# Propane griddle with hood on a cabinet cart

## Background
Households that cook outdoors for eight to twelve people want a wide flat-top griddle that stands on the patio all season and carries its own gas and tools. We need a propane griddle with a hood, on a wheeled cabinet cart, sold as a kit that the buyer finishes at home.

## Goals
- At least 0.4 m² of cooking surface in four separately controlled heat zones, 800 to 1,050 mm above the ground.
- At least 14 kW in total from propane at 2.74 kPa. Each zone turns down to a third or less, and lights without matches.
- Grease can be emptied without moving the cooking surface.
- The hood opens at least 60°, stays open by itself and needs no more than 60 N at the grip. The grip stays below 55 °C in 25 °C air.
- A set-down surface at each side carries 4 kg.
- Tool storage comes out at least 200 mm toward the user and carries 4 kg.

## Constraints
- Houses one upright cylinder: 305 mm diameter, 457 mm high, 200 mm foot ring, 17 kg full, Type 1 outlet. Leaked gas must drain away.
- At most 2,050 mm wide and 850 mm deep with the hood shut, and 95 kg without the cylinder.
- Rolls over paving and can be braked.
- Rain, grease and summer sun; ANSI Z21.58 applies.
- Home assembly with hand tools; special sizes go in the carton.
- 20,000 a year, at a factory cost of at most $210.
- We are a metal-goods works with presses, brakes, laser, saws, tube benders, lathes, welding, enamelling and paint lines. Regular suppliers do castings, forgings, mouldings, springs, wire, glass, plating, machining, electrical parts and gas fittings.

---

## What the cart must bear

1. **Loads.** I expect a cart of about 84 kg. With a 17 kg cylinder, 15 kg of food, 9 kg on the shelves and 10 kg in the drawers it comes to 135 kg, or 1,325 N. On uneven paving two diagonal legs can take it all, 660 N each. I also design for 45 N at a shelf's far corner, a 100 N pull on the gas hose and a 100 N lean on the control panel.

2. **Mild steel.** The cost limit rules out stainless panels. Cabinet panels are 1 mm DC01 with polyester powder; the roof, rear panels and drawer boxes are 0.6 mm. The firebox and hood get silicone paint, and the griddle plate is seasoned with oil. Among the pieces we make, stainless 304 is kept for the burners and the hood's handle.

## Even heat under a wide plate

3. **Burners run front to back.** Four tubes lie 180 mm apart, each straight behind its knob. Tubes running side to side would need elbows from the valves, and the zones would lie one behind another, so the cook would reach over a hot zone to use a cool one.

4. **A 4 mm plate with ribs.** The plate is 914 × 530 mm outside, with folded walls and a surface at 910 mm. A 6 mm plate adds 0.65 m² × 2 mm × 7,850 kg/m³ = 10 kg, which takes nearly all of the 11 kg left below the mass limit. Three 20 mm deep stiffeners lie between the burners, and lead hot gas to the front and rear instead of damming it.

5. **Feet that let it grow.** At 300 °C each foot moves outward 0.44 m × 11.5 µm/m·K × 280 K = 1.4 mm; the pins have 2.5 mm of play a side. The front pins have necks that lock in keyholes, and the rear pins drop in. The 24 mm gap under the plate lets exhaust out.

6. **Grease goes to the rear.** A 90 mm drain and a trough lead to a cup that hangs outside the firebox and lifts off.

## Gas from cylinder to flame

7. **Jets of 1.1 mm.** Each burns 0.82 × 0.95 mm² × 54 m/s × 1.87 kg/m³ × 50.3 MJ/kg = 4.0 kW, so four give 16 kW. On low, a 0.6 mm bore (0.28 mm²) in series with the jet passes 1/√(1 + (0.95/0.28)²) = 28%. The bought tap is drawn with a tapering groove between its two bores; without it the flame would go out between high and low.

8. **Burner.** A 25 × 0.8 mm stainless tube has 104 ports of 2.2 mm, 395 mm² in all. Its mouth slides on the valve's nozzle, so it can grow; its tail is screwed down. It lifts out from above for cleaning.

9. **The rail is held at its inlet.** Four valves clamp to a 16 mm rail over rubber seals. A bracket takes the hose's pull into the firebox bulkhead, so that the seals don't.

10. **One AA cell lights all four.** Each knob works a switch, and one module sparks across 4 mm at every burner.

## A hood that stays up and a grip that stays cool

11. **Two unequal links a side.** A single pin at the plate's rear corner would leave the front edge of the open hood about 200 mm over the plate. The links bring this to about 145 mm at the same 74°. The front links then lean on stops, with the hood's weight past centre.

12. **A thin stainless handle.** The tube is 25 × 15 × 1.2 mm, and mica washers part its feet and screws from the hood. Taken as a fin, its temperature rise falls to about a tenth in 100 mm; in aluminium about half would remain. The whole bow lies farther than that from the feet.

## Legs, cylinder and drawers

13. **Legs carry the firebox.** If it stood on the cabinet, its heat and weight would go into a 0.6 mm roof. Four 50 × 25 × 1.2 mm tubes carry it instead, with 80 mm of air above the roof. Each pair is welded to a foot rail.

14. **The cylinder stands in a hole.** Its foot ring drops into a 205 mm hole in the base and a wing screw clamps it. Two hat-section ribs stiffen the sheet. Low slots in the side and rear let leaked gas out.

15. **Drawers beside it.** Shelves behind a second door would not come out to the user. Two drawers run on stock 350 mm ball slides that open 245 mm.

16. **Fixed side shelves.** The width limit allows 436 mm a side, so folding joints are not needed. Each shelf drops into two notched brackets by its upper step bolts, and two lower bolts take the moment. A load at the far corner puts 45 N × 0.439 m, plus half the shelf's own 30 N × 0.22 m, = 23 N·m on one bracket.

## Making 20,000 a year

- Panels, door, drawers, shelves: blanked and pierced in dies, then folded. This asks for one thickness per piece and open corners.
- Hood skin and ends, grease cup, shelf rims: pressed, trimmed, and pierced afterwards where they have holes.
- Legs and foot rails: sawn from stock tube and drilled. One front leg and one rear leg serve both sides.
- Burners: cut tube, tail pressed flat, then pierced. Gas rail: bent tube with its fittings brazed in.
- Plate feet, step bolts, pivot nuts: cold headed.
- Pulls and bezels: die-cast. Knobs: phenolic moulded round a spring insert.
- Holes for rivet nuts in powder-coated pieces are 0.2 mm larger, to leave room for the coat.
- Bought: casters, slides, hinges, taps, regulator with hose, electrodes, spark module, fasteners.

## Order of assembly

1. Screw the three upright panels to the base, then the roof; bolt on the leg frames and fit the casters.
2. Build the firebox: electrodes, then the control panel with its gas train, then the rail's screws and the shelf brackets. The burners go in last, from above.
3. Lower the firebox onto the legs, bolt it and connect the ignition leads to the module beside the cabinet.
4. Hang the door, lead the regulator through the left panel, and fit the rear panels, drawers and shelves.
5. Link the hood to the plate and seat both on the firebox.
6. Push on the knobs, insert the cell and hang the cup.

## Check against the brief

- Surface: met; 906 × 522 mm inside the walls, 0.47 m² where 0.4 is asked, over four burners, at 910 mm, within 800 to 1,050.
- Heat: 16 kW (at least 14), and 28% on low (at most a third), by calculation; to be tested, as is ignition.
- Grease: met; the cup lifts off alone.
- Hood: 74° against 60°, met. About 36 N to lift it, of the 60 N allowed, and its staying open, are estimates to be tested.
- Grip temperature: to be tested against 55 °C in 25 °C air. The feet and end caps may reach 70 °C; only the bow is for holding, and whether the ends need a guard is still open.
- Shelves: the bracket reaches about 110 MPa by hand sum; the whole shelf is to be load tested.
- Drawers: 245 mm of travel against 200, met. The slides are rated at 20 kg; the 0.6 mm boxes are to be load tested.
- Cylinder: met for 305 × 457 mm; the bay is 403 mm wide and 508 mm high, and the way in past the hinges about 345 mm.
- Gas drainage, weather and ANSI Z21.58: to be tested.
- Size: met; 1,838 mm over the tool pegs (limit 2,050), 772 mm from handle to cup handle (limit 850).
- Mass: about 84 kg of the 95 allowed, to be weighed.
- Rolling and brakes: four braked casters. On two diagonal wheels each sees 67 kg, 7 kg too much for the common 60 kg caster, so these are rated for 75 kg. They may cost more, and are to be tested on paving.
- Home assembly: met with screwdrivers and spanners for the casters (32 mm), the igniter's nut (27 mm), the hood's pivot nuts (17 mm) and the hose's flare joint (two of 21 mm), which go in the carton.
- Cost: not costed; before release, suppliers' prices and our own line times must be added up against the $210. Mild steel, shared legs and stock hardware serve it.

Trade-offs and open points:
- The hood has no stay, and is lowered by hand. Plate and hood lift off as one, about 30 kg, so the manual must call for two people.
- The hood's pivot screws pass through the plate's walls.
- Flames cover 301 of the 530 mm depth, so the front and rear are cooler; so are the sides, 187 mm beyond the outer burners.
- There is no flame guard: gas flows on if a burner blows out. Whether to fit taps with thermocouples is a question for those who set the brief, not yet answered.
- A cylinder set down hard may leave up to 1 mm of set in the base; if repeated knocks add to it, the 1 mm ribs must be thicker.
- The valve bay may reach 100 °C; the first sample must show it. Nitrile rubber lasts only to about that heat, and a leak here would be beside the flames, so the seals between taps and rail are of FKM; it bears 200 °C but costs more and stiffens in frost. Before release the tap's supplier must confirm its grade for propane and as tight in winter cold. The hose is nitrile and starts low in this bay; if its end nears 100 °C, it needs a more heat-resistant grade.

design.py (build123d, millimetres) builds the pieces and their assembly, and ends with product, the parts list, where each made piece names the folder of its shop programs. Its other words: bodies: what moves as one, the first standing still; joins: how the copies of a body hold; joints: a tree, each at 0 in the pose drawn; stops: copies that meet at the end of a range; loops: pins that close a linkage; cables: drawn only; order: each copy with the way it comes from, and how far; show: about six seconds of the product at work; carries: the load of its use; yearly: how many are made in a year; spec: the ratings, loads, sizes and flows of such a product. Part 1 of 3:

FILE: design.py
"""Four-burner propane griddle with hood and cabinet cart."""

from functools import cache
from math import asin, cos, degrees, pi, radians, sin, sqrt, tan

from build123d import *


T, THIN = 1, 0.6  # panels; roof, rear panels and drawer boxes. Inside bend radius one thickness
FLANGE = 25
CLEAR = {4: 4.5, 5: 5.5, 6: 6.6}  # clearance holes by thread
LOOSE = {5: 6.5, 6: 7.5}  # those that take up the scatter of bends and welds, and let the drawer bay be set
NUT_HOLE, NUT_HEAD = {4: 6, 5: 7, 6: 9}, {4: 1, 5: 1, 6: 1.5}  # rivet nuts, whose flange is wider than the screw's head
COATED_HOLE = {d: hole + 0.2 for d, hole in NUT_HOLE.items()}  # theirs in powder-coated pieces, with room for the coat
PILOT_HOLE = {6: 8, 10: 12.5}  # DIN 929 weld nuts centre in these by their collars
RIVET_HOLE, LOCK_WASHER, HEM_L = 4.2, 2, 6
COATED_RIVET_HOLE = 4.3  # 4 mm blind rivets take 4.1 to 4.2 once the powder is on
LOUVRE_L, LOUVRE_W, LOUVRE_H = 80, 16, 6

# Legs and casters
LEG_W, LEG_D, LEG_WALL, LEG_R = 50, 25, 1.2, 2
CART_X, CART_Y = 455, 256  # half sizes over the legs
LEG_X, LEG_Y = CART_X - LEG_W / 2, CART_Y - LEG_D / 2
CASTER_H, CASTER_TRAIL, WHEEL_D, WHEEL_W, STEM_D = 100, 26, 75, 25, 10
CASTER_PLATE_L, CASTER_PLATE_T, PEDAL_SWING = 70, 3, 12
FOOT_Z = CASTER_H + CASTER_PLATE_T
LEG_TOP = 786
FRONT_BOLT_Z, BRACE_Z, RAIL_BOLT_Y = (658, 768), (250, 500), 190

# Cabinet
BASE_Z, ROOF_Z, ROOF_LIP = 127, 636, 22
CAB_X = CART_X - LEG_W - NUT_HEAD[6]
CAB_FRONT, CAB_BACK = LEG_D - CART_Y, 251
PANEL_X, PANEL_BACK, PANEL_Z = CAB_X - T, CAB_BACK - THIN - NUT_HEAD[5], (BASE_Z + NUT_HEAD[5], ROOF_Z - THIN - NUT_HEAD[5])
CENTRE_X, CENTRE_FLANGE, CENTRE_BACK = 2.5, 32, 42  # the divider's right face and its flanges
PANEL_SCREW_X = {"left": -393, "centre": -14, "right": 393}
PANEL_SCREW_Y = 160
REAR_SPLIT, REAR_LOW, REAR_LIP, REAR_SCREW_Z = -17, 440, 11, (170, 400, 570)
VENT_L, VENT_W, VENT_PITCH, VENT_Y = 50, 10, (101, 20), 4
VENT_Z = (174.5, 566.5)
WINDOW_L, WINDOW_H, WINDOW_R, WINDOW_Z = 350, 100, 10, (267, 387)
HOSE_HOLE_D, HOSE_Y, HOSE_Z = 85, -100, 487
HANGER_W, HANGER_L, HANGER_Y, HANGER_Z = 80, 10, 16, 475  # lanced lip beside the hose hole
TANK_X, TANK_Y, TANK_HOLE = -205, 20, 205  # takes the 200 mm foot ring of a 9 kg cylinder
RIB_L, RIB_W, RIB_H, RIB_FLANGE, RIB_OFF = 360, 26, 20, 11, TANK_HOLE / 2 + 26
WING_SCREW_L, WING_SCREW_OUT, WING_SCREW_IN = 60, 26, 18

# Door and drawers
FRONT_T = 18
LINER_T, LINER_GAP, LINER_RIVET_IN = 0.8, 0.2, {"upper": 25, "lower": 25, "door": 45}  # the gap leaves room for the coats
FRONT_Y = FRONT_T - CART_Y  # their back face
DOOR_W, DOOR_X, DOOR_Z = 398, -200.5, (129, 630)
DRAWER_W, DRAWER_X = 398, 202
DRAWER_Z = {"upper": (453, 630), "lower": (129, 448)}
BOX_H, BOX_D, BOX_RISE, BOX_TAB = {"upper": 135, "lower": 240}, 380, 16, 18
BOX_Y, LAP_GAP = FRONT_Y + NUT_HEAD[5], 0.1
SLIDE_L, SLIDE_H, SLIDE_T, SLIDE_WALL, SLIDE_TRAVEL = 350, 35, 10, 1.2, 245
SLIDE_Y, SLIDE_RISE, SLIDE_HOLES = -228, 80, {"cabinet": (37, 165, 325), "drawer": (35, 175, 315)}
BOX_W = PANEL_X - T - CENTRE_X - 2 * SLIDE_T
HINGE_Z, DOOR_SWING = (210, 530), 95  # 35 mm cup hinges
CUP_D, CUP_OFF, HINGE_PIN, HINGE_PLATE = 35, 23.5, (-8.6, 8.8), 2  # on the flat plate; the cup's rim is 5 from the door's edge, as such hinges ask
PULL_L, PULL_W, PULL_T, PULL_END, PULL_BOW, PULL_SCREWS = 305, 20, 6.5, 16, 22, 284
PULL_R = (PULL_L**2 / 4 + PULL_BOW**2) / (2 * PULL_BOW)
PULL_DROP, DOOR_PULL = 24, (-41, 448.5)

# Firebox and control panel
BODY_X, BODY_Y, RETURN = CART_X + NUT_HEAD[6] + T, 259, 29
BODY_TOP, FIRE_Z, FASCIA_Z = 882, 716, 637
SILL_X, SILL_Z, SILL_W = 388, 640, 27  # the control panel's bottom flange, between the legs
SIDE_X = BODY_X - T
LEDGE_Y, LEDGE_H = -289, 20
CORNER_RIVET = (446, -218)
BULKHEAD_Y, SLOPE_Y, FIRE_BACK, TOP_FLANGE = -170, (135, 180), 204, 32
BURNER_WINDOW, BURNER_WINDOW_RISE, DRIVER_HOLE = (38, 30), 4.5, 12
BADGE_L, BADGE_H, BADGE_T, BADGE_Z = 156, 27, 1.5, 691
KNOB_X, KNOB_Z = (-270, -90, 90, 270), 795
BEZEL_D, BEZEL_H, BEZEL_WALL = 76, 28, 2.5
KNOB_D, KNOB_FROM, KNOB_FACE, KNOB_TOP, GRIP_W, GRIP_L = 68, 10, 35, 68, 17, 56
KNOB_SEAT, INSERT_AF = 8, 11
CLIP_X, CLIP_Z, CLIP_W = (380, 180, 0, -180), 836, 12  # saddles for the leads

# Gas train
SPINDLE_D, SPINDLE_FLAT, SPINDLE_OUT, VALVE_SCREWS, PUSH, VALVE_TURN = 8, 6.5, 50, 33, 3, 180
VALVE_INLET, RAIL_PORT, NOZZLE_D, NOZZLE_END, SADDLE_SCREWS = 38, 6.2, 10, 70, 24
SEAL_D, SEAL_T, SEAL_SEAT = 11, 1.2, (12.6, 1)  # squeezed 17% in its seat
RAIL_D, RAIL_WALL, RAIL_DROP, RAIL_END, RAIL_X, RAIL_R, RAIL_LEAN, RAIL_LEG = 16, 1, 24, 340, -428, 32, 20, 45
RAIL_Y, RAIL_Z = T - BODY_Y + VALVE_INLET, KNOB_Z - RAIL_DROP
STAY_T, STAY_W, STAY_Z, STAY_SCREW_Z = 2, 30, (722, 770), (738, 758)  # the rail's bracket
FULL_BORE, LOW_BORE, JET_BORE, FULL_AT = 4, 0.6, 1.1, 90
METER_W, METER_DEEP, METER_END = 1, 2, 148  # the plug's metering groove, and the angle at which it runs out
BURNER_D, BURNER_WALL, BURNER_Y, BURNER_L, TAIL_L, TAIL_HOLE = 25, 0.8, -196, 396, 22, 387
BURNER_TILT, BURNER_PULL = 14.5, 36  # to take a burner out, its tail is lifted and it is drawn back
PORT_D, PORT_FROM, PORT_PITCH, PORT_COUNT, PORT_ANGLE, END_PORTS, SPARK_PORTS = 2.2, 54, 7, 44, 40, 6, (65, 90)
INTAKE_D, INTAKE_AT, SHUTTER_PILOT, SHUTTER_SLOT = 14, 13, 2.5, (14, 3.6)
SHUTTER_T, SHUTTER_L, SHUTTER_TURN, SHUTTER_BORE = 0.5, 24, 48, NOZZLE_D + 0.8
VENTURI_AT, VENTURI_L, VENTURI_SKIRT, THROAT_D = 22, 29, 5, 15
VENTURI_PLAY = 0.15  # a side: the skirt slides into the raw tube, and the crimp closes the gap
SPARK_GAP, NEEDLE_BEND, ELECTRODE_SCREW = 4, 6, 14
NEEDLE_L = BURNER_Y + PORT_FROM + PORT_PITCH - BULKHEAD_Y - NUT_HEAD[4]
ELECTRODE_OFF = BURNER_D / 2 + SPARK_GAP + NEEDLE_BEND
IGNITER_OFF, IGNITER_Y, IGNITER_Z, IGNITER_D, IGNITER_L, CELL_AT = 26, -110, 560, 22, 55, 34  # beside the cabinet, where the cell stays cool
EARTH_X = 400
HOSE_D, FERRULE, HOSE_R, HOSE_LEAD = 15, 15, 65, 20
HOSE_LOOP = [(-455, -116, 580), (-448, -75, 447)]

# Griddle plate
PLATE_X, PLATE_Y, PLATE_Z, PLATE_T = 457, (-268, 262), 906, 4
PLATE_WALL, PLATE_LIP = 74, 26
FOOT_D, FOOT_X, FOOT_Y = 14, 440, (-192, 218)
SEAT_D, SEAT_H, SEAT_CROWN, PIN_D, PIN_L, PIN_POINT, NECK_D, NECK_L, LOCK_SLIDE = 22, 3, 0.6, 12, 10, 3, 6, 5, 11
PIN_PLAY, PLATE_GROWTH = (2.5, 1.5), 1.4  # each side of a pin, along x and y; how far it moves outward at 300 C
BAR, PLUG_L, STOP_W, STOP_L = 2 * PLATE_T, 9, 16, 6  # bar for the corner plugs and the hood's stops
STIFFENER_L, STIFFENER_H, STIFFENER_X = 440, 20, (-180, 0, 180)
DRAIN_W, DRAIN_H, SPOUT_T, SPOUT_Y = 90, 30, 1.5, (232, 250, 304)
CUP_L, CUP_W, CUP_H, CUP_R, CUP_T, CUP_TOP = 190, 90, 75, 24, 0.8, 860  # grease cup
HOOK_W, HOOK_Y, HOOK_LIP = 100, 247, 18

# Hood
HOOD_X, HOOD_Y, HOOD_Z, END_FLANGE = 488, (-295, 311), PLATE_Z + PLATE_LIP, 16
CROWN_R, CROWN_Y, CROWN_Z, NOSE_R, TAIL_R = 1400, 220, 1122, 25, 16
NOSE = degrees(asin((HOOD_Y[0] + NOSE_R - CROWN_Y) / (CROWN_R - NOSE_R)))
TAIL = degrees(asin((HOOD_Y[1] - TAIL_R - CROWN_Y) / (CROWN_R - TAIL_R)))
HEM = [(171, HOOD_Z), (171, 955), (283, 955), (311, 962)]  # the ends' lower edge steps up at the rear
RECESS = [(-272, 1011), (-272, 955), (42, 955), (45, 999), (196, 1017), (285, 1017), (285, 1094)]
RECESS_DEEP, RECESS_R, END_HOLE, END_HOLE_D = 3, 6, (294, 996), 4
GROOVE_X, GROOVE_Y, GROOVE_R, GROOVE_W, GROOVE_DEEP = 220, -80, 1750, 10, 2
SKIN_X, SKIN_BACK_Z, HOOD_BACK_Z = HOOD_X - 4 * T, 1080, (1020, 1100)
HANDLE_Z, HANDLE_H, HANDLE_T, HANDLE_R, HANDLE_Y = 975, 25, 15, 3, -393
HANDLE_WALL, HANDLE_VENT, MICA_T, HOOD_LIP = 1.2, 3, 3, (11, 16)
HANDLE_BOW, HANDLE_KNEE, HANDLE_ARM = (850, 13.5), (150, 11.5), 126  # radius and angle of the bends; straight end
HANDLE_FOOT_X, HANDLE_SCREW_X, HANDLE_SCREW_PITCH = (296, 336), 304, 12
HANDLE_TAP, HANDLE_DRILL = 12.5, 15
HANDLE_SEAT = HOOD_Y[0] + T - MICA_T
HOOD_PIVOT = {"front": (107, 969), "rear": (205, 985)}
PLATE_PIVOT = {"front": (215, 955), "rear": (246, 926)}
LINK_W, LINK_T, LINK_PLAY, LINK_CRANK, LINK_SLANT, PIVOT_D, LINK_SWING = 26, 5, PLATE_GROWTH / 2, 21, 60, 10, 110
PIVOT_SHOULDER, PIVOT_HEAD, PIVOT_AF = LINK_T + 2 * LINK_PLAY, 4, 17
STOP_AT, DOUBLER_T, DOUBLER_W = 25, 2, 32
REST_T, REST_W, REST_ANGLE = 2, 11, -17

# Side shelves
SHELF_X, SHELF_Y, SHELF_Z, APRON_H, APRON_R, APRON_CORNER = (460, 896), 257, 880, 89, 9, 20
SHELF_END_H, SHELF_LIP, APRON_LIP = 64, 10, 20
RIM_X, RIM_Y, RIM_R, RIM_H, RIM_LEAN = (473, 536), 219, 36, 16, 45
RIM_FLANGE, RIM_KNEE = 14, 4
PEG_D, PEG_Y, PEG_Z, PEG_OUT, PEG_UP, PEG_THREAD, PEG_R = 6, (-137, 0, 137), 839, 21, 16, 12, 6
BRACKET_T, BRACKET_Y, BRACKET_Z, BRACKET_SCREW = 3, 231, (795, 860), (246, (808, 847))
STEP_BOLT_X, STEP_BOLT_Z, STEP_D, STEP_L = 484, (853, 812), 8, BRACKET_T - 0.2
STEP_BOLT_L, STEP_HEAD_D, STEP_HEAD_H, STEP_SLOT = 12, 13, 3.5, 1.6
CLEAT_T, CLEAT_L, NUT_PLATE_T, NUT_PLATE_W = 1.5, 36, 2, 32

UP, DOWN, LEFT, RIGHT, FRONT, BACK = (0, 0, 1), (0, 0, -1), (-1, 0, 0), (1, 0, 0), (0, -1, 0), (0, 1, 0)
SIDES = (-1, 1)
ON = (Align.CENTER, Align.CENTER, Align.MIN)
UNDER = (Align.CENTER, Align.CENTER, Align.MAX)
CUT = Mode.SUBTRACT


def seats(way, points, along=None):
    """Places at the points, with z along way."""
    return [Location(Plane(p, x_dir=along, z_dir=way)) for p in points]


def both_sides(x, points):
    """Places at -x and +x that look outward (inward, for a negative x); the left ones come first."""
    return [p for s in SIDES for p in seats((s * x, 0, 0), [(s * abs(x), y, z) for y, z in points])]


def moved(place, places):
    return [place * p for p in places]


# Where the fasteners sit: the face under the head, with the shank along -z
CORNERS = [(sx * LEG_X, sy * LEG_Y) for sx in SIDES for sy in SIDES]
AXLE = Pos(CASTER_TRAIL, 0, WHEEL_D / 2 - CASTER_H) * Rot(90, 0, 0)
PEDAL_PIN = Pos(48, 0, -19) * Rot(90, 0, 0)
RAIL_BOLTS = both_sides(T - CAB_X, [(s * RAIL_BOLT_Y, FOOT_Z + LEG_D / 2) for s in SIDES])
BODY_BOLTS = both_sides(BODY_X, [(s * LEG_Y, z) for s in SIDES for z in FRONT_BOLT_Z])
BRACE_BOLTS = seats(BACK, [(s * LEG_X, CAB_FRONT + NUT_HEAD[6] + T, z) for s in SIDES for z in BRACE_Z])
BASE_SCREWS = {k: seats(UP, [(x, s * PANEL_SCREW_Y, PANEL_Z[0] + T) for s in SIDES]) for k, x in PANEL_SCREW_X.items()}
ROOF_SCREWS = {k: seats(UP, [(x, s * PANEL_SCREW_Y, ROOF_Z) for s in SIDES]) for k, x in PANEL_SCREW_X.items()}
REAR_SCREWS = {
    "left": seats(BACK, [(PANEL_SCREW_X["left"], CAB_BACK, z) for z in REAR_SCREW_Z[:2]]),
    "centre": seats(BACK, [(REAR_SPLIT - 9, CAB_BACK, z) for z in REAR_SCREW_Z[:2]] + [(REAR_SPLIT + 9, CAB_BACK, z) for z in REAR_SCREW_Z]),
    "right": seats(BACK, [(PANEL_SCREW_X["right"], CAB_BACK, z) for z in REAR_SCREW_Z]),
}
RIBS = [Pos(TANK_X, TANK_Y + s * RIB_OFF, BASE_Z - T) for s in SIDES]
RIB_HOLE = seats(FRONT, [(0, -RIB_W / 2, -RIB_H / 2)], RIGHT)[0]
CLAMP = RIBS[0] * RIB_HOLE * Pos(0, 0, NUT_HEAD[6])
HINGES = seats(RIGHT, [(T + NUT_HEAD[4] - PANEL_X, FRONT_Y, z) for z in HINGE_Z], BACK)
ARM_HOLES = [Pos(37, s * 16, HINGE_PLATE) for s in SIDES]
CUP_HOLES = seats(RIGHT, [(1.2, s * 24, CUP_OFF + 6) for s in SIDES])
ARM_SCREWS = [h * p for h in HINGES for p in ARM_HOLES]
CUP_RIVETS = [h * p for h in HINGES for p in CUP_HOLES]
BOX_Z = {k: z[0] + BOX_RISE for k, z in DRAWER_Z.items()}
SLIDES = {k: [*seats(RIGHT, [(CENTRE_X, SLIDE_Y, z + SLIDE_RISE)], FRONT), *seats(LEFT, [(PANEL_X - T, SLIDE_Y, z + SLIDE_RISE)], FRONT)] for k, z in BOX_Z.items()}
CABINET_RIVETS = [p * Pos(-x, 0, SLIDE_WALL) for pair in SLIDES.values() for p in pair for x in SLIDE_HOLES["cabinet"]]
DRAWER_RIVETS = {k: [p * Pos(-x, 0, SLIDE_T - SLIDE_WALL) * Rot(0, 180, 0) for p in pair for x in SLIDE_HOLES["drawer"]] for k, pair in SLIDES.items()}
FRONT_SCREWS = {k: seats(BACK, [(DRAWER_X + s * (BOX_W / 2 - 8), BOX_Y + THIN, z + h) for s in SIDES for h in (BOX_TAB + 12, BOX_H[k] - 16)]) for k, z in BOX_Z.items()}
BOX_RIVETS = {k: seats(FRONT, [(DRAWER_X + s * (BOX_W / 2 - BOX_TAB / 2 - 1), BOX_Y + BOX_D - THIN, z + h) for s in SIDES for h in (BOX_H[k] / 2, BOX_H[k] - 16)]) for k, z in BOX_Z.items()}
FRONTS = {**{k: (DRAWER_X, DRAWER_W, z) for k, z in DRAWER_Z.items()}, "door": (DOOR_X, DOOR_W, DOOR_Z)}
LINER_RIVETS = {k: moved(Pos(x, 0), both_sides(w / 2, [(FRONT_Y - FRONT_T / 2, z[0] + LINER_RIVET_IN[k]), (FRONT_Y - FRONT_T / 2, z[1] - LINER_RIVET_IN[k])])) for k, (x, w, z) in FRONTS.items()}
PULLS = {k: seats(FRONT, [(DRAWER_X, -CART_Y, z[1] - PULL_DROP)], RIGHT)[0] for k, z in DRAWER_Z.items()}
PULLS["door"] = seats(FRONT, [(DOOR_PULL[0], -CART_Y, DOOR_PULL[1])], UP)[0]
PULL_HOLES = seats(DOWN, [(s * PULL_SCREWS / 2, 0, 0) for s in SIDES])
PULL_BOLTS = {k: moved(p * Pos(0, 0, -T), PULL_HOLES) for k, p in PULLS.items()}
CORNER_RIVETS = [Pos(s * CORNER_RIVET[0], CORNER_RIVET[1], BODY_TOP) for s in SIDES]
KNOBS = seats(FRONT, [(x, -BODY_Y, KNOB_Z) for x in KNOB_X], RIGHT)
VALVES = [p * Pos(0, 0, -T) for p in KNOBS]
BEZEL_SCREWS = [p * Pos(s * VALVE_SCREWS / 2, 0, BEZEL_WALL) for p in KNOBS for s in SIDES]
SADDLE_HOLES = seats(FRONT, [(0, -RAIL_DROP - RAIL_D / 2 - 3, s * SADDLE_SCREWS / 2 - VALVE_INLET) for s in SIDES])
BURNERS = seats(BACK, [(x, BURNER_Y, KNOB_Z) for x in KNOB_X], UP)
SHUTTER_MIDDLE = seats(RIGHT, [(BURNER_D / 2 + 0.1 + SHUTTER_T, 0, INTAKE_AT)], BACK)[0]
SHUTTER_SCREW = Rot(0, 0, -SHUTTER_TURN / 2) * SHUTTER_MIDDLE  # on top, at the open end of its slot
TAIL_SCREWS = seats(UP, [(x, BURNER_Y + TAIL_HOLE, KNOB_Z + BURNER_WALL) for x in KNOB_X])
ELECTRODES = seats(BACK, [(x + ELECTRODE_OFF, BULKHEAD_Y + NUT_HEAD[4], KNOB_Z) for x in KNOB_X], RIGHT)
ELECTRODE_SCREWS = [p * Pos(ELECTRODE_SCREW, 0, 1.2) for p in ELECTRODES]
EARTH_SCREW = seats(FRONT, [(EARTH_X, BULKHEAD_Y - T - NUT_HEAD[4] - 1.6, KNOB_Z)], DOWN)[0]
IGNITER = seats(BACK, [(PANEL_X + IGNITER_OFF, IGNITER_Y, IGNITER_Z)], UP)[0]
RAIL_WAY = Vector(0, sin(radians(RAIL_LEAN)), -cos(radians(RAIL_LEAN)))
RAIL_CORNER = Vector(RAIL_X, RAIL_Y, RAIL_Z)
INLET = seats(RAIL_WAY, [RAIL_CORNER + RAIL_WAY * (RAIL_R + RAIL_LEG)], RIGHT)[0]
STAY_X = RAIL_X - RAIL_D / 2
STAY_SCREWS = seats(BACK, [(STAY_X + STAY_W - 12, BULKHEAD_Y, z) for z in STAY_SCREW_Z])
REGULATOR = Pos(TANK_X, HOSE_Y, HOSE_Z + 30)  # where the valve of the user's cylinder holds it
BRACKET_SCREWS = both_sides(BODY_X + BRACKET_T, [(s * BRACKET_SCREW[0], z) for s in SIDES for z in BRACKET_SCREW[1]])
SHELVES = [Rot(0, 0, 180), Rot(0, 0, 0)]
STEP_BOLTS = [p for s in SIDES for p in seats((0, -s, 0), [(STEP_BOLT_X, s * BRACKET_Y, z) for z in STEP_BOLT_Z])]
CLEAT_HOLES = seats(FRONT, [(0, 0, z) for z in STEP_BOLT_Z])
PEGS = seats(RIGHT, [(SHELF_X[1] - T, y, PEG_Z) for y in PEG_Y], UP)
HANDLE_SCREWS = seats(BACK, [(s * HANDLE_SCREW_X, HOOD_Y[0] + 2 * T + REST_T, HANDLE_Z + h * HANDLE_SCREW_PITCH / 2) for s in SIDES for h in SIDES])
HOOD_SCREWS = both_sides(HOOD_X, HOOD_PIVOT.values())
PLATE_SCREWS = both_sides(PLATE_T - PLATE_X, PLATE_PIVOT.values())
LINK_WAY = {k: Vector(0, *HOOD_PIVOT[k]) - Vector(0, *p) for k, p in PLATE_PIVOT.items()}
LINKS = {k: [seats((s, 0, 0), [(s * (PLATE_X + LINK_PLAY), *p)], LINK_WAY[k])[0] for s in SIDES] for k, p in PLATE_PIVOT.items()}

STOPS = [p * Rot(0, 0, -s * LINK_SWING) * Pos(STOP_AT, -s * (LINK_W + BAR) / 2, -LINK_PLAY) for s, p in zip(SIDES, LINKS["front"])]  # the open front links lean on them

SIDE_LOUVRES = {s: seats((s, 0, 0), [(s * SIDE_X, y, z) for y in (-105, 10, 125) for z in (770, 800)], (0, s, 0)) for s in SIDES}
BACK_LOUVRES = seats(BACK, [(x, BODY_Y, z) for x in (-330, -190, 190, 330) for z in (765, 795, 825)], LEFT)
HOOD_LOUVRES = seats(BACK, [(150 * i - 375, HOOD_Y[1] - 2 * T, 1052) for i in range(6)], LEFT)
HANGER, HOSE_HOLE = seats(LEFT, [(-PANEL_X, HANGER_Y, HANGER_Z), (-PANEL_X, HOSE_Y, HOSE_Z)], FRONT)


# ---------------------------------------------------------------- sheet-metal features


def bent(plane, line, span, t=T, r=None):
    """A strip bent along line, with the metal on its left and r inside, that reaches over span along the plane's normal."""
    corners = [Vector(p) for p in line]
    lefts = [(b - a).normalized().rotate(Axis.Z, 90) for a, b in zip(corners, corners[1:])]
    other = [p + (a + b) * t / (1 + a.dot(b)) for p, a, b in zip(corners, lefts[:1] + lefts, lefts + lefts[-1:])]
    with BuildPart() as strip:
        with BuildSketch(plane.offset(min(span))) as section:
            Polygon(*corners, *reversed(other), align=None)
            for p, q, a, b in zip(corners[1:], other[1:], lefts, lefts[1:]):
                inside, outside = (q, p) if a.cross(b).Z > 0 else (p, q)
                fillet(section.vertices().sort_by_distance(inside)[0], r or t)
                fillet(section.vertices().sort_by_distance(outside)[0], (r or t) + t)
        extrude(amount=max(span) - min(span), dir=plane.z_dir)
    return strip.part


def tray(plane, u, v, flanges, way=1, t=T):
    """A panel whose outer face covers u by v on the plane. Its flanges (low u, high u, low v, high v) rise along way x the normal."""

    def section(ends, low, high):
        line = [(ends[0], way * low)] * bool(low) + [(ends[0], 0), (ends[1], 0)] + [(ends[1], way * high)] * bool(high)
        return line[::way]

    def flat(ends, low, high):
        return ends[0] + 2 * t * bool(low), ends[1] - 2 * t * bool(high)

    with BuildPart() as panel:
        add(bent(Plane.XZ, section(u, *flanges[:2]), [-x for x in flat(v, *flanges[2:])], t))
        add(bent(Plane.YZ, section(v, *flanges[2:]), flat(u, *flanges[:2]), t))
    return plane * panel.part


def prism(plane, corners, depth, r=0):
    """A polygon on the plane, drawn out along its normal."""
    with BuildPart() as block:
        with BuildSketch(plane) as outline:
            Polygon(*corners, align=None)
            if r:
                fillet(outline.vertices(), r)
        extrude(amount=depth, dir=plane.z_dir)
    return block.part


def block(x, y, z, mode=Mode.ADD):
    with Locations((sum(x) / 2, sum(y) / 2, sum(z) / 2)):
        Box(*(abs(b - a) for a, b in (x, y, z)), mode=mode)


def pierce(places, d, reach=5):
    with Locations(*places):
        Cylinder(d / 2, 2 * reach, mode=CUT)


def slots(places, length, width, r=None, reach=3):
    """Slots with round ends, or windows with corners of radius r."""
    with BuildPart() as punch:
        with BuildSketch():
            RectangleRounded(length, width, r) if r else SlotOverall(length, width)
        extrude(amount=reach, both=True)
    with Locations(*places):
        add(punch.part, mode=CUT)


def hem(at, out, length, t):
    """Folds a wall's top edge over and down; at is the middle of its outer face where the fold begins."""
    with BuildPart() as fold:
        with BuildSketch(Plane(at, x_dir=out, z_dir=Vector(out).cross(Vector(UP)))):
            with Locations((t / 2, -HEM_L)):
                SlotCenterToCenter(2 * HEM_L, 3 * t, rotation=90)
                SlotCenterToCenter(2 * HEM_L, t, rotation=90, mode=CUT)
                Rectangle(4 * t, 4 * HEM_L, align=(Align.CENTER, Align.MAX), mode=CUT)
        extrude(amount=length / 2, both=True)
    return fold.part


def louvres(places):
    l, w, h = LOUVRE_L / 2, LOUVRE_W / 2, LOUVRE_H
    hood = prism(Plane.YZ.offset(-l), [(-w, 0), (w, 0), (-w, h)], 2 * l) & prism(Plane.XZ.offset(-w), [(-l, 0), (l, 0), (l - h, h), (h - l, h)], 2 * w)
    with Locations(*places):
        add(hood)
        add(Pos(0, 0, -T) * hood, mode=CUT)


def grid(place, pitch, count):
    return moved(place, GridLocations(*pitch, *count).local_locations)


def turned(profile):
    """A round piece from its (radius, z) corners."""
    with BuildPart() as piece:
        with BuildSketch(Plane.XZ):
            Polygon(*profile, align=None)
        revolve(axis=Axis.Z)
    return piece.part


def every(groups):
    return [p for places in groups.values() for p in places]


# ---------------------------------------------------------------- legs


def tube(length):
    with BuildPart() as piece:
        with BuildSketch():
            RectangleRounded(LEG_W, LEG_D, LEG_R)
            RectangleRounded(LEG_W - 2 * LEG_WALL, LEG_D - 2 * LEG_WALL, LEG_R - LEG_WALL, mode=CUT)
        extrude(amount=length)
    return piece.part


FRONT_LEG_HOLES = seats(BACK, [(0, LEG_D / 2, z - FOOT_Z) for z in BRACE_Z]) + both_sides(LEG_W / 2, [(0, z - FOOT_Z) for z in FRONT_BOLT_Z])
REAR_LEG_HOLES = FRONT_LEG_HOLES[-2:]
FOOT_RAIL_HOLES = seats(RIGHT, [(LEG_W / 2, 0, -CAB_FRONT + s * RAIL_BOLT_Y) for s in SIDES])


def make_front_leg():
    with BuildPart() as leg:
        add(tube(LEG_TOP - FOOT_Z))
        pierce(FRONT_LEG_HOLES, COATED_HOLE[6])
    return leg.part


def make_rear_leg():
    with BuildPart() as leg:
        add(tube(LEG_TOP - FOOT_Z))
        pierce(REAR_LEG_HOLES, COATED_HOLE[6])
    return leg.part


def make_foot_rail():
    with BuildPart() as rail:
        add(tube(-2 * CAB_FRONT))
        pierce(FOOT_RAIL_HOLES, COATED_HOLE[6])
    return rail.part


def make_leg_cap():
    with BuildPart() as cap:
        with BuildSketch():
            RectangleRounded(LEG_W - T, LEG_D - T, LEG_R)
        extrude(amount=T)
    return cap.part


def make_caster_plate():
    with BuildPart() as plate:
        with BuildSketch():
            with Locations((0, (CASTER_PLATE_L - LEG_D) / 2)):
                RectangleRounded(LEG_W, CASTER_PLATE_L, LEG_R)
            Circle(PILOT_HOLE[STEM_D] / 2, mode=CUT)
        extrude(amount=CASTER_PLATE_T)
    return plate.part


# ---------------------------------------------------------------- cabinet; panels that stand once are drawn where they stand


def make_base():
    with BuildPart() as base:
        add(tray(Plane.XY.offset(BASE_Z), (-CAB_X, CAB_X), (-CART_Y, CAB_BACK), [BASE_Z - FOOT_Z] * 4, -1))
        pierce([Pos(TANK_X, TANK_Y, BASE_Z)], TANK_HOLE)
        slots([Pos(TANK_X, CLAMP.position.Y - 48, BASE_Z)], 110, 70, 12)  # room for the fingers at the wing screw
        pierce(RAIL_BOLTS, LOOSE[6])
        pierce(every(BASE_SCREWS), COATED_HOLE[5])
    return base.part


def make_base_rib():
    """A pair stiffens the base under the full cylinder. The wing screw in the front one presses the foot ring against the far side of its hole."""
    y, edge, low = RIB_W / 2 - T, RIB_W / 2 + RIB_FLANGE, T - RIB_H
    with BuildPart() as rib:
        add(bent(Plane.YZ, [(edge, 0), (y, 0), (y, low), (-y, low), (-y, 0), (-edge, 0)], (-RIB_L / 2, RIB_L / 2)))
        pierce([RIB_HOLE], COATED_HOLE[6], 2 * RIB_W)
    return rib.part


def side_panel(side, key):
    """Its front flange turns outward and is bolted to the back of the leg."""
    x, front = side * PANEL_X, CAB_FRONT + NUT_HEAD[6]
    brace = [(side * (LEG_X + 12), front), (x - side * T, front), (x - side * T, front + FLANGE)][::-side]
    with BuildPart() as panel:
        add(tray(Plane.YZ.offset(x), (front + 2 * T, PANEL_BACK), PANEL_Z, (0, FLANGE, FLANGE, FLANGE), -side))
        add(bent(Plane.XY, brace, (BASE_Z + 6, ROOF_Z - ROOF_LIP - 2)))
        pierce(BRACE_BOLTS, LOOSE[6])
        pierce(BASE_SCREWS[key], LOOSE[5])
        pierce(ROOF_SCREWS[key] + REAR_SCREWS[key], COATED_HOLE[5])
    return panel.part


def make_left_panel():
    def on_face(y, z):
        return seats(LEFT, [(-PANEL_X, y, z)], FRONT)[0]

    with BuildPart() as panel:
        add(side_panel(-1, "left"))
        slots([p for z in VENT_Z for p in grid(on_face(VENT_Y, z), VENT_PITCH, (4, 3))], VENT_L, VENT_W)
        slots([on_face(VENT_Y, z) for z in WINDOW_Z], WINDOW_L, WINDOW_H, WINDOW_R)
        pierce([HOSE_HOLE], HOSE_HOLE_D)
        pierce(ARM_SCREWS, COATED_HOLE[4], 8)
        with Locations(HANGER):
            Box(HANGER_W, HANGER_L, 4 * T, mode=CUT)
        with Locations(HANGER * Pos(0, -HANGER_L / 2, -T / 2)):
            Box(HANGER_W, T, HANGER_L, align=ON)
    return panel.part


def make_right_panel():
    with BuildPart() as panel:
        add(side_panel(1, "right"))
        pierce(CABINET_RIVETS, COATED_RIVET_HOLE)
    return panel.part


def make_centre_panel():
    """The shut door lies on its front flange."""
    with BuildPart() as panel:
        add(tray(Plane.YZ.offset(CENTRE_X), (CAB_FRONT + 2 * T, PANEL_BACK), PANEL_Z, (0, CENTRE_BACK, CENTRE_FLANGE, CENTRE_FLANGE), -1))
        add(bent(Plane.XY, [(CENTRE_X - CENTRE_FLANGE, FRONT_Y), (CENTRE_X, FRONT_Y), (CENTRE_X, CAB_FRONT + FLANGE)], (BASE_Z + 6, ROOF_Z - ROOF_LIP - 2)))
        pierce(BASE_SCREWS["centre"], LOOSE[5])
        pierce(CABINET_RIVETS, COATED_RIVET_HOLE)
        pierce(ROOF_SCREWS["centre"] + REAR_SCREWS["centre"], COATED_HOLE[5])
    return panel.part


def make_roof():
    """Its front lip turns up behind the control panel, away from the hand that reaches for the cylinder's valve."""
    x, z = CAB_X - 2 * THIN, ROOF_Z - THIN
    with BuildPart() as roof:
        add(tray(Plane.XY.offset(ROOF_Z), (-CAB_X, CAB_X), (CAB_FRONT + 4 * THIN, CAB_BACK), (ROOF_LIP, ROOF_LIP, 0, ROOF_LIP), -1, THIN))
        add(bent(Plane.YZ, [(CAB_FRONT, z + ROOF_LIP), (CAB_FRONT, z), (CAB_FRONT + FLANGE, z)], (-x, x), THIN))
        pierce(every(ROOF_SCREWS), LOOSE[5])
    return roof.part


def rear_panel(x, top):
    with BuildPart() as panel:
        add(tray(Plane.XZ.offset(THIN - CAB_BACK), x, (BASE_Z + T, top), (0, 0, REAR_LIP, REAR_LIP), -1, THIN))
        pierce(every(REAR_SCREWS), LOOSE[5])
    return panel.part


def make_left_rear_panel():
    """Leaked gas drains through its low slots."""
    with BuildPart() as panel:
        add(rear_panel((-PANEL_X, REAR_SPLIT - 0.5), REAR_LOW))
        slots(grid(seats(BACK, [(TANK_X, CAB_BACK, VENT_Z[0])], LEFT)[0], (1.6 * VENT_L, VENT_PITCH[1]), (4, 3)), VENT_L, VENT_W)
    return panel.part


def make_right_rear_panel():
    return rear_panel((REAR_SPLIT + 0.5, PANEL_X), ROOF_Z - ROOF_LIP - T)


# ---------------------------------------------------------------- door and drawers


def make_front(key):
    """The skin of the door or a drawer; its open corners drain."""
    x, width, z = FRONTS[key]
    with BuildPart() as skin:
        add(tray(Plane.XZ.offset(CART_Y), (x - width / 2, x + width / 2), z, [FRONT_T] * 4, -1))
        pierce(PULL_BOLTS[key], CLEAR[5])
        pierce(LINER_RIVETS[key], COATED_RIVET_HOLE)
    return skin.part


def make_liner(key):
    """Closes the skin from behind, and is riveted in once both are coated; the pull's screws go in through it."""
    x, width, (low, high) = FRONTS[key]
    inset = T + LINER_GAP
    with BuildPart() as liner:
        add(tray(Plane.XZ.offset(-FRONT_Y), (x - width / 2 + inset, x + width / 2 - inset), (low + inset, high - inset), [FRONT_T - 3 * T] * 4, t=LINER_T))
        pierce(PULL_BOLTS[key], 14, FRONT_T)
        pierce(LINER_RIVETS[key], COATED_RIVET_HOLE)
        if key == "door":
            pierce([h * seats(RIGHT, [(0, 0, CUP_OFF)])[0] for h in HINGES], CUP_D + 0.4)
            pierce(CUP_RIVETS, COATED_RIVET_HOLE)
        else:
            pierce(FRONT_SCREWS[key], COATED_HOLE[5])
    return liner.part


def make_drawer_box(key):
    """The side walls have tabs at both ends: the front is screwed to one pair, and the other laps the rear wall and is riveted. Every rim is hemmed."""
    z, high, rear = BOX_Z[key], BOX_H[key], BOX_Y + BOX_D
    with BuildPart() as box:
        add(tray(Plane.XY.offset(z), (DRAWER_X - BOX_W / 2, DRAWER_X + BOX_W / 2), (BOX_Y, rear), (high, high, BOX_TAB, high), t=THIN))
        add(hem((DRAWER_X, rear, z + high), BACK, BOX_W - 4 * THIN, THIN))
        for s in SIDES:
            x, lap, tab = DRAWER_X + s * BOX_W / 2, rear + THIN + LAP_GAP, (z + BOX_TAB + 1, z + high - HEM_L - 1)
            add(hem((x, rear - BOX_D / 2, z + high), (s, 0, 0), BOX_D - 4 * THIN, THIN))
            add(bent(Plane.XY, [(x - s * BOX_TAB, BOX_Y), (x, BOX_Y), (x, lap), (x - s * BOX_TAB, lap)][::s], tab, THIN))
        pierce(FRONT_SCREWS[key], LOOSE[5])
        pierce(DRAWER_RIVETS[key] + BOX_RIVETS[key], COATED_RIVET_HOLE)
    return box.part


def pull_casting():
    top, end = PULL_END + PULL_BOW, PULL_L / 2
    with BuildPart() as pull:
        with BuildSketch(Plane.YZ) as section:
            with Locations((0, top - PULL_T)):
                Trapezoid(PULL_W, PULL_T, 87, align=(Align.CENTER, Align.MIN))
            fillet(section.vertices().group_by(Axis.Y)[-1], 1.5)
        revolve(axis=Axis((0, 0, top - PULL_T - PULL_R), BACK))
        add(prism(Plane.XZ.offset(-PULL_W), [(-end - 0.5, 0), (end + 0.5, 0), (end - 1.5, top + 1), (1.5 - end, top + 1)], 2 * PULL_W), mode=Mode.INTERSECT)
        with BuildSketch():
            with Locations(*[p.position for p in PULL_HOLES]):
                RectangleRounded(9.6, 12, 4)
        extrude(amount=PULL_END - 0.5, taper=-1.5)
        fillet(pull.edges(Select.NEW), 0.8)
        with Locations(*PULL_HOLES):
            add(turned([(0, 0), (2, 0), (1.5, -11.5), (0.7, -12.5), (0, -12.7)]), mode=CUT)  # cored for the tap drill
    return pull.part


def make_pull():
    with BuildPart() as pull:
        add(pull_casting())
        with Locations(*PULL_HOLES):
            Cylinder(2.5, 11, align=UNDER, mode=CUT)  # M5
            Cylinder(2.1, 13, align=UNDER, mode=CUT)
    return pull.part


# ---------------------------------------------------------------- firebox


def keyholes(side):
    """The plate's front pins go in ahead of their seats and slide back under the rim; the rear pins then drop in."""
    x, (front, rear), width = side * (FOOT_X + PLATE_GROWTH / 2), FOOT_Y, NECK_D + 2 * PIN_PLAY[0]
    pierce([Pos(x, front - LOCK_SLIDE, BODY_TOP)], FOOT_D + 2 * PIN_PLAY[0])
    slots([Pos(x, front - LOCK_SLIDE / 2, BODY_TOP) * Rot(0, 0, 90)], LOCK_SLIDE + width, width)
    slots([Pos(x, rear, BODY_TOP)], *[PIN_D + 2 * play for play in PIN_PLAY])


def make_firebox_side(side):
    x, inner, y = side * SIDE_X, side * (SIDE_X - FLANGE), BODY_Y - RETURN - 0.5
    low, high, ear = FIRE_Z + 2 * T, BODY_TOP - 2 * T, (LEG_TOP + 4, BODY_TOP - 6)
    with BuildPart() as panel:
        block((x, x - side * T), (-y, y), (low, high))
        block((x, x - side * T), (-CART_Y, CART_Y), ear)
        add(bent(Plane.XZ, [(x, ear[0]), (x, BODY_TOP), (x - side * TOP_FLANGE, BODY_TOP)][::side], (-y, y)))
        add(bent(Plane.XZ, [(inner, FIRE_Z), (x, FIRE_Z), (x, ear[0])][::side], (-BULKHEAD_Y, -SLOPE_Y[0])))
        louvres(SIDE_LOUVRES[side])
        slots([p * Rot(0, 0, 35) for p in seats((side, 0, 0), [(x, -214, FIRE_Z + 16 + 14 * i) for i in range(10)], BACK)], 20, 5)
        keyholes(side)
        pierce(CORNER_RIVETS, RIVET_HOLE)
        pierce(BRACKET_SCREWS, CLEAR[6], 8)
    return panel.part


def make_nut_plate():
    """Backs a firebox corner against the pull of the shelf bracket's upper screw."""
    with BuildPart() as plate:
        block((SIDE_X - T - NUT_PLATE_T, SIDE_X - T), (CART_Y - NUT_PLATE_W, CART_Y), (BRACKET_Z[0], BODY_TOP - 6))
        fillet(plate.edges().filter_by(Axis.X), 3)
        pierce(BRACKET_SCREWS, PILOT_HOLE[6], 10)
    return plate.part

def make_firebox_pan():
    """Bulkhead, slotted floor, the ledge for the burners' tails and the rear wall, in one fold."""
    top, floor, ledge, x = BODY_TOP - T, FIRE_Z + 2 * T, KNOB_Z - BURNER_WALL - NUT_HEAD[5], SIDE_X - 2 * T
    line = [(HOOK_Y - 5, top), (FIRE_BACK, top), (FIRE_BACK, ledge), (SLOPE_Y[1], ledge), (SLOPE_Y[0], floor), (BULKHEAD_Y, floor), (BULKHEAD_Y, top), (RETURN - BODY_Y + 0.5, top)]
    with BuildPart() as pan:
        add(bent(Plane.YZ, line, (-x, x)))
        slots(grid(Pos(0, -25, floor), (90, 150), (9, 2)), 60, 12)  # secondary air
        slots(grid(seats(BACK, [(0, FIRE_BACK, 842)], LEFT)[0], (130, 24), (6, 2)), 70, 10)  # flue
        slots(seats(BACK, [(k, BULKHEAD_Y, KNOB_Z + BURNER_WINDOW_RISE) for k in KNOB_X], UP), *BURNER_WINDOW, 8)  # guide the burners onto their jets, and let them tilt
        pierce([Pos(k - (top - KNOB_Z) * tan(radians(SHUTTER_TURN / 2)), BURNER_Y + INTAKE_AT, top) for k in KNOB_X], DRIVER_HOLE)  # in line with the shutters' screws
        pierce(ELECTRODES, 7)
        pierce(STAY_SCREWS, LOOSE[6])
        pierce(CORNER_RIVETS, RIVET_HOLE)
        pierce([*ELECTRODE_SCREWS, EARTH_SCREW], NUT_HOLE[4])
        pierce(TAIL_SCREWS, NUT_HOLE[5])
        for side in SIDES:
            keyholes(side)
    return pan.part


def make_firebox_back():
    ear = CART_X - LEG_W
    with BuildPart() as panel:
        add(tray(Plane.XZ.offset(-BODY_Y), (-BODY_X, BODY_X), (FASCIA_Z, BODY_TOP), (RETURN, RETURN, 0, RETURN)))
        block((-ear, ear), (CART_Y, BODY_Y), (FASCIA_Z, FIRE_Z), CUT)
        louvres(BACK_LOUVRES)
        slots([Pos(0, HOOK_Y + T / 2, BODY_TOP)], HOOK_W + 3, 4)
        pierce(BODY_BOLTS + BRACKET_SCREWS, LOOSE[6])
    return panel.part


def make_control_panel():
    """Its bottom flange reaches to 1 mm from the roof's lip, which backs it when someone leans on the panel."""
    with BuildPart() as panel:
        add(tray(Plane.XZ.offset(BODY_Y), (-BODY_X, BODY_X), (FASCIA_Z, BODY_TOP - T), (RETURN, RETURN, 0, RETURN), -1))
        block((-SILL_X - 1.5 * T, SILL_X + 1.5 * T), (-BODY_Y, -CART_Y), (FASCIA_Z, SILL_Z + 3 * T), CUT)
        add(bent(Plane.YZ, [(-BODY_Y, SILL_Z + FLANGE), (-BODY_Y, SILL_Z), (SILL_W - BODY_Y, SILL_Z)], (-SILL_X, SILL_X)))
        pierce(KNOBS, SPINDLE_D + 4)
        pierce(BEZEL_SCREWS, CLEAR[4])
        pierce(BODY_BOLTS + BRACKET_SCREWS, LOOSE[6])
    return panel.part


def make_lead_clip():
    """A rigid open saddle, in which the leads lie clear of the hot bulkhead."""
    return bent(Plane.YZ, [(0, 34), (0, 0), (CLIP_W + 2 * T, 0), (CLIP_W + 2 * T, 16)], (-CLIP_W / 2, CLIP_W / 2))


def make_igniter_bracket():
    with BuildPart() as bracket:
        add(bent(Plane.XY, [(PANEL_X, IGNITER_Y + 32), (PANEL_X, IGNITER_Y), (PANEL_X + IGNITER_OFF + 20, IGNITER_Y)], (IGNITER_Z - 20, IGNITER_Z + 20), CLEAT_T))
        pierce([IGNITER], IGNITER_D + 0.4)
    return bracket.part


def make_ledge():
    with BuildPart() as ledge:
        add(tray(Plane.XY.offset(BODY_TOP), (-BODY_X - T, BODY_X + T), (LEDGE_Y, RETURN - BODY_Y), (LEDGE_H, LEDGE_H, LEDGE_H, 0), -1))
    return ledge.part


def make_badge():
    with BuildPart() as badge:
        with BuildSketch():
            RectangleRounded(BADGE_L, BADGE_H, 1.5)
        extrude(amount=BADGE_T)
    return badge.part


def make_bezel():
    r, draft = BEZEL_D / 2, BEZEL_H * tan(radians(1))
    with BuildPart() as bezel:
        add(turned([(0, 0), (r + draft / 2, 0), (r - draft / 2, BEZEL_H), (r - BEZEL_WALL + draft / 2, BEZEL_H), (r - BEZEL_WALL - draft / 2, BEZEL_WALL), (0, BEZEL_WALL)]))
        fillet(bezel.edges().filter_by(GeomType.CIRCLE).filter_by_position(Axis.Z, 1, BEZEL_H), 0.8)
        pierce([Pos()], SPINDLE_D + 4)
        pierce([Pos(s * VALVE_SCREWS / 2, 0) for s in SIDES], CLEAR[4])
    return bezel.part


def d_section():
    with BuildSketch() as section:
        Circle(SPINDLE_D / 2)
        with Locations((0, SPINDLE_FLAT - SPINDLE_D / 2)):
            Rectangle(SPINDLE_D, SPINDLE_D, align=(Align.CENTER, Align.MIN), mode=CUT)
    return section.sketch


def make_knob():
    r, wall, shoulder, lean = KNOB_D / 2, 3, KNOB_FACE - 5, 4
    spread, seat = (KNOB_TOP - shoulder) * tan(radians(lean)), SPINDLE_OUT - T - KNOB_SEAT
    with BuildPart() as knob:
        add(turned([(0, KNOB_FROM), (r, KNOB_FROM), (r - 0.5, shoulder), (r - 5, KNOB_FACE), (0, KNOB_FACE)]))
        with BuildSketch(Plane.XY.offset(shoulder - 1)):
            RectangleRounded(GRIP_W + 2 * spread, GRIP_L + 2 * spread, 5)
        extrude(amount=KNOB_TOP - shoulder + 1, taper=lean)
        fillet(knob.edges().group_by(Axis.Z)[-1], 1.5)
        with Locations(*[Pos(s * (GRIP_W / 2 + spread - 0.6), 5 * i, shoulder + 2) * Rot(0, -s * lean, 0) for s in SIDES for i in range(-4, 5)]):
            Cone(1.5, 0.9, KNOB_TOP - shoulder - 5, align=ON)  # grip ribs
        block((-2.5, 2.5), (GRIP_L / 2 - 16, r), (KNOB_TOP - 1, KNOB_TOP), CUT)  # pointer
        add(turned([(7.5, KNOB_FROM), (r - wall, KNOB_FROM), (r - wall - 0.5, shoulder - 1), (r - wall - 3.5, KNOB_FACE - wall), (8, KNOB_FACE - wall)]), mode=CUT)
        with BuildSketch(Plane.XY.offset(KNOB_FACE - wall)):
            with Locations((0, -17), (0, 17)):
                RectangleRounded(GRIP_W - 4, 17, 3)
        extrude(amount=KNOB_TOP - KNOB_FACE - 1, taper=2, mode=CUT)
        add(turned([(0, KNOB_FROM), (4.7, KNOB_FROM), (4.1, seat), (0, seat)]), mode=CUT)
        with BuildSketch(Plane.XY.offset(seat)):
            RegularPolygon(INSERT_AF / 2, 6, major_radius=False, rotation=30)
        extrude(amount=KNOB_SEAT, mode=CUT)
    return knob.part


def make_knob_insert():
    """Its hexagon takes the knob's torque, and its spring grips the flat of the 8 mm D spindle."""
    with BuildPart() as insert:
        with BuildSketch(Plane.XY.offset(SPINDLE_OUT - T)):
            RegularPolygon(INSERT_AF / 2, 6, major_radius=False, rotation=30)
            add(d_section(), mode=CUT)
        extrude(amount=-KNOB_SEAT)
    return insert.part


# ---------------------------------------------------------------- gas train


def flat_end(d, wall, length):
    """A tube's end pressed shut, thin along x: round at z = 0, flat from 1.2 d on."""
    wide, run = pi * (d - wall) / 2 + wall, 1.2 * d
    with BuildPart() as end:
        with BuildSketch():
            SlotOverall(d + 0.2, d - 0.1, rotation=90)
        with BuildSketch(Plane.XY.offset(run)):
            SlotOverall(wide, 2 * wall, rotation=90)
        loft(ruled=True)
        extrude(end.faces().sort_by(Axis.Z)[-1], length)
        with BuildSketch():
            SlotOverall(d - 2 * wall + 0.2, d - 2 * wall - 0.1, rotation=90)
        with BuildSketch(Plane.XY.offset(run - 0.4)):
            SlotOverall(wide - 2 * wall - 0.2, 0.3, rotation=90)
        loft(ruled=True, mode=CUT)
    return end.part


def make_gas_rail():
    """Its far end is closed by a brazed plug."""
    start = Vector(RAIL_END, RAIL_Y, RAIL_Z)
    with BuildPart() as rail:
        with BuildLine():
            FilletPolyline(start, RAIL_CORNER, INLET.position, radius=RAIL_R)
        with BuildSketch(Plane(start, z_dir=LEFT)):
            Circle(RAIL_D / 2)
            Circle(RAIL_D / 2 - RAIL_WALL, mode=CUT)
        sweep()
        pierce([Pos(x, RAIL_Y, RAIL_Z + RAIL_D / 2) for x in KNOB_X], RAIL_PORT)
    return rail.part


def make_rail_bracket():
    """Welded along the rail's inlet leg and screwed to the bulkhead, it keeps the pull of hose and spanner off the valves' seals."""
    face = BULKHEAD_Y - T
    with BuildPart() as bracket:
        add(bent(Plane.XY, [(STAY_X + STAY_W, face), (STAY_X - STAY_T, face), (STAY_X - STAY_T, RAIL_Y + 4)], STAY_Z, STAY_T))
        pierce(STAY_SCREWS, PILOT_HOLE[6])
    return bracket.part


def port_places():
    """Two rows of flame ports. A third on top at both ends heats the plate's front and rear, and a ladder leads the flame up from the spark."""
    along = [PORT_FROM + PORT_PITCH * i for i in range(PORT_COUNT)]
    rows = [(z, s * PORT_ANGLE) for z in along for s in SIDES] + [(z, 0) for z in along[:END_PORTS] + along[-END_PORTS:]]
    return rows + [(along[1], a) for a in (-PORT_ANGLE / 2, PORT_ANGLE / 2, *SPARK_PORTS)]


def make_burner():
    """The mouth is at z = 0, and x is up."""
    round_to = BURNER_L - TAIL_L - 1.2 * BURNER_D
    with BuildPart() as burner:
        Cylinder(BURNER_D / 2, round_to, align=ON)
        Cylinder(BURNER_D / 2 - BURNER_WALL, round_to, align=ON, mode=CUT)
        with Locations((0, 0, round_to)):
            add(flat_end(BURNER_D, BURNER_WALL, TAIL_L))
        pierce([Rot(0, 0, a) * Pos(BURNER_D / 2 - 2, 0, z) * Rot(0, 90, 0) for z, a in port_places()], PORT_D, 4.5)
        pierce(seats(BACK, [(0, 0, INTAKE_AT)]), INTAKE_D, BURNER_D)
        pierce([SHUTTER_SCREW], SHUTTER_PILOT)
        pierce(seats(RIGHT, [(0, 0, TAIL_HOLE)]), CLEAR[5])
    return burner.part


def shutter_form(inset, length=SHUTTER_L):
    with BuildPart() as form:
        with Locations((0, 0, inset - SHUTTER_T - 1)):
            Cylinder(BURNER_D / 2 + 0.1 + SHUTTER_T - inset, length + SHUTTER_T + 1 - inset, align=ON)
        fillet(form.edges().group_by(Axis.Z)[0], 1 + SHUTTER_T - inset)
    return form.part


def make_air_shutter():
    """A cap that centres the burner on the valve's nozzle, and turns under its screw until it nearly covers the intakes."""
    with BuildPart() as shutter:
        add(shutter_form(0))
        add(shutter_form(SHUTTER_T), mode=CUT)
        pierce([Pos()], SHUTTER_BORE)
        pierce(seats(BACK, [(0, 0, INTAKE_AT)]), INTAKE_D, BURNER_D)
        slots([Rot(0, 0, turn) * SHUTTER_MIDDLE for turn in (0, 180)], *SHUTTER_SLOT, reach=6)
    return shutter.part


def venturi_form(inset, end=VENTURI_L):
    r = BURNER_D / 2 - BURNER_WALL - VENTURI_PLAY - inset
    return turned([(0, inset), (THROAT_D / 2 + 1.5 - inset, inset), (r, VENTURI_L - VENTURI_SKIRT), (r, end), (0, end)])


def make_venturi():
    """Its throat faces the jet, and its cone widens at 6 degrees a side to the skirt, on which the tube is crimped."""
    with BuildPart() as venturi:
        add(venturi_form(0))
        add(venturi_form(SHUTTER_T), mode=CUT)
        pierce([Pos()], THROAT_D)
    return venturi.part


# ---------------------------------------------------------------- griddle plate and grease cup


def make_griddle_plate():
    """Its walls meet at the corners, and a plug fills each bend relief; all is welded tight against grease."""
    (front, rear), top, lip = PLATE_Y, PLATE_Z + PLATE_WALL, PLATE_Z + PLATE_LIP
    low, x = PLATE_Z + PLUG_L, PLATE_X - PLATE_T - 0.3
    with BuildPart() as plate:
        add(tray(Plane.XY.offset(PLATE_Z), (-PLATE_X, PLATE_X), PLATE_Y, (PLATE_WALL, PLATE_WALL, PLATE_LIP, PLATE_WALL), t=PLATE_T))
        for s in SIDES:
            block((s * PLATE_X, s * (PLATE_X - PLATE_T)), PLATE_Y, (low, top))
        block((-x, x), (front, front + PLATE_T), (low, lip))
        block((-x, x), (rear - PLATE_T, rear), (low, top))
        add(prism(Plane.YZ.offset(-PLATE_X), [(front, lip), (front + 70, top), (front, top)], 2 * PLATE_X), mode=CUT)
        block((-DRAIN_W / 2, DRAIN_W / 2), (SPOUT_Y[1], rear), (PLATE_Z, PLATE_Z + DRAIN_H), CUT)
        pierce(PLATE_SCREWS, CLEAR[6])
    return plate.part


def make_block(width, length):
    with BuildPart() as bar:
        Box(width, BAR, length, align=ON)
    return bar.part


def foot_profile(pin, crown, *neck):
    """Post, seat and a pointed pin, from the plate's underside down."""
    h, r, seat = PLATE_Z - BODY_TOP, FOOT_D / 2, SEAT_D / 2
    return [(0, h), (r, h), (r, SEAT_H), (seat, SEAT_H), (seat, crown), (pin / 2, 0), *neck, (pin / 2, PIN_POINT - PIN_L), (pin / 2 - PIN_POINT, -PIN_L), (0, -PIN_L)]


def make_plate_foot():
    """A front foot: its neck locks in the keyhole, and its crowned seat rocks when the plate's rear is lifted."""
    return turned(foot_profile(FOOT_D, SEAT_CROWN, (NECK_D / 2, 0), (NECK_D / 2, -NECK_L), (FOOT_D / 2, -NECK_L)))


def make_rear_foot():
    return turned(foot_profile(PIN_D, 0))


def make_stiffener():
    """Lies between two burners, and leads their hot gas along the plate to its front and rear."""
    with BuildPart() as bar:
        Box(PLATE_T, STIFFENER_L, STIFFENER_H, align=UNDER)
    return bar.part
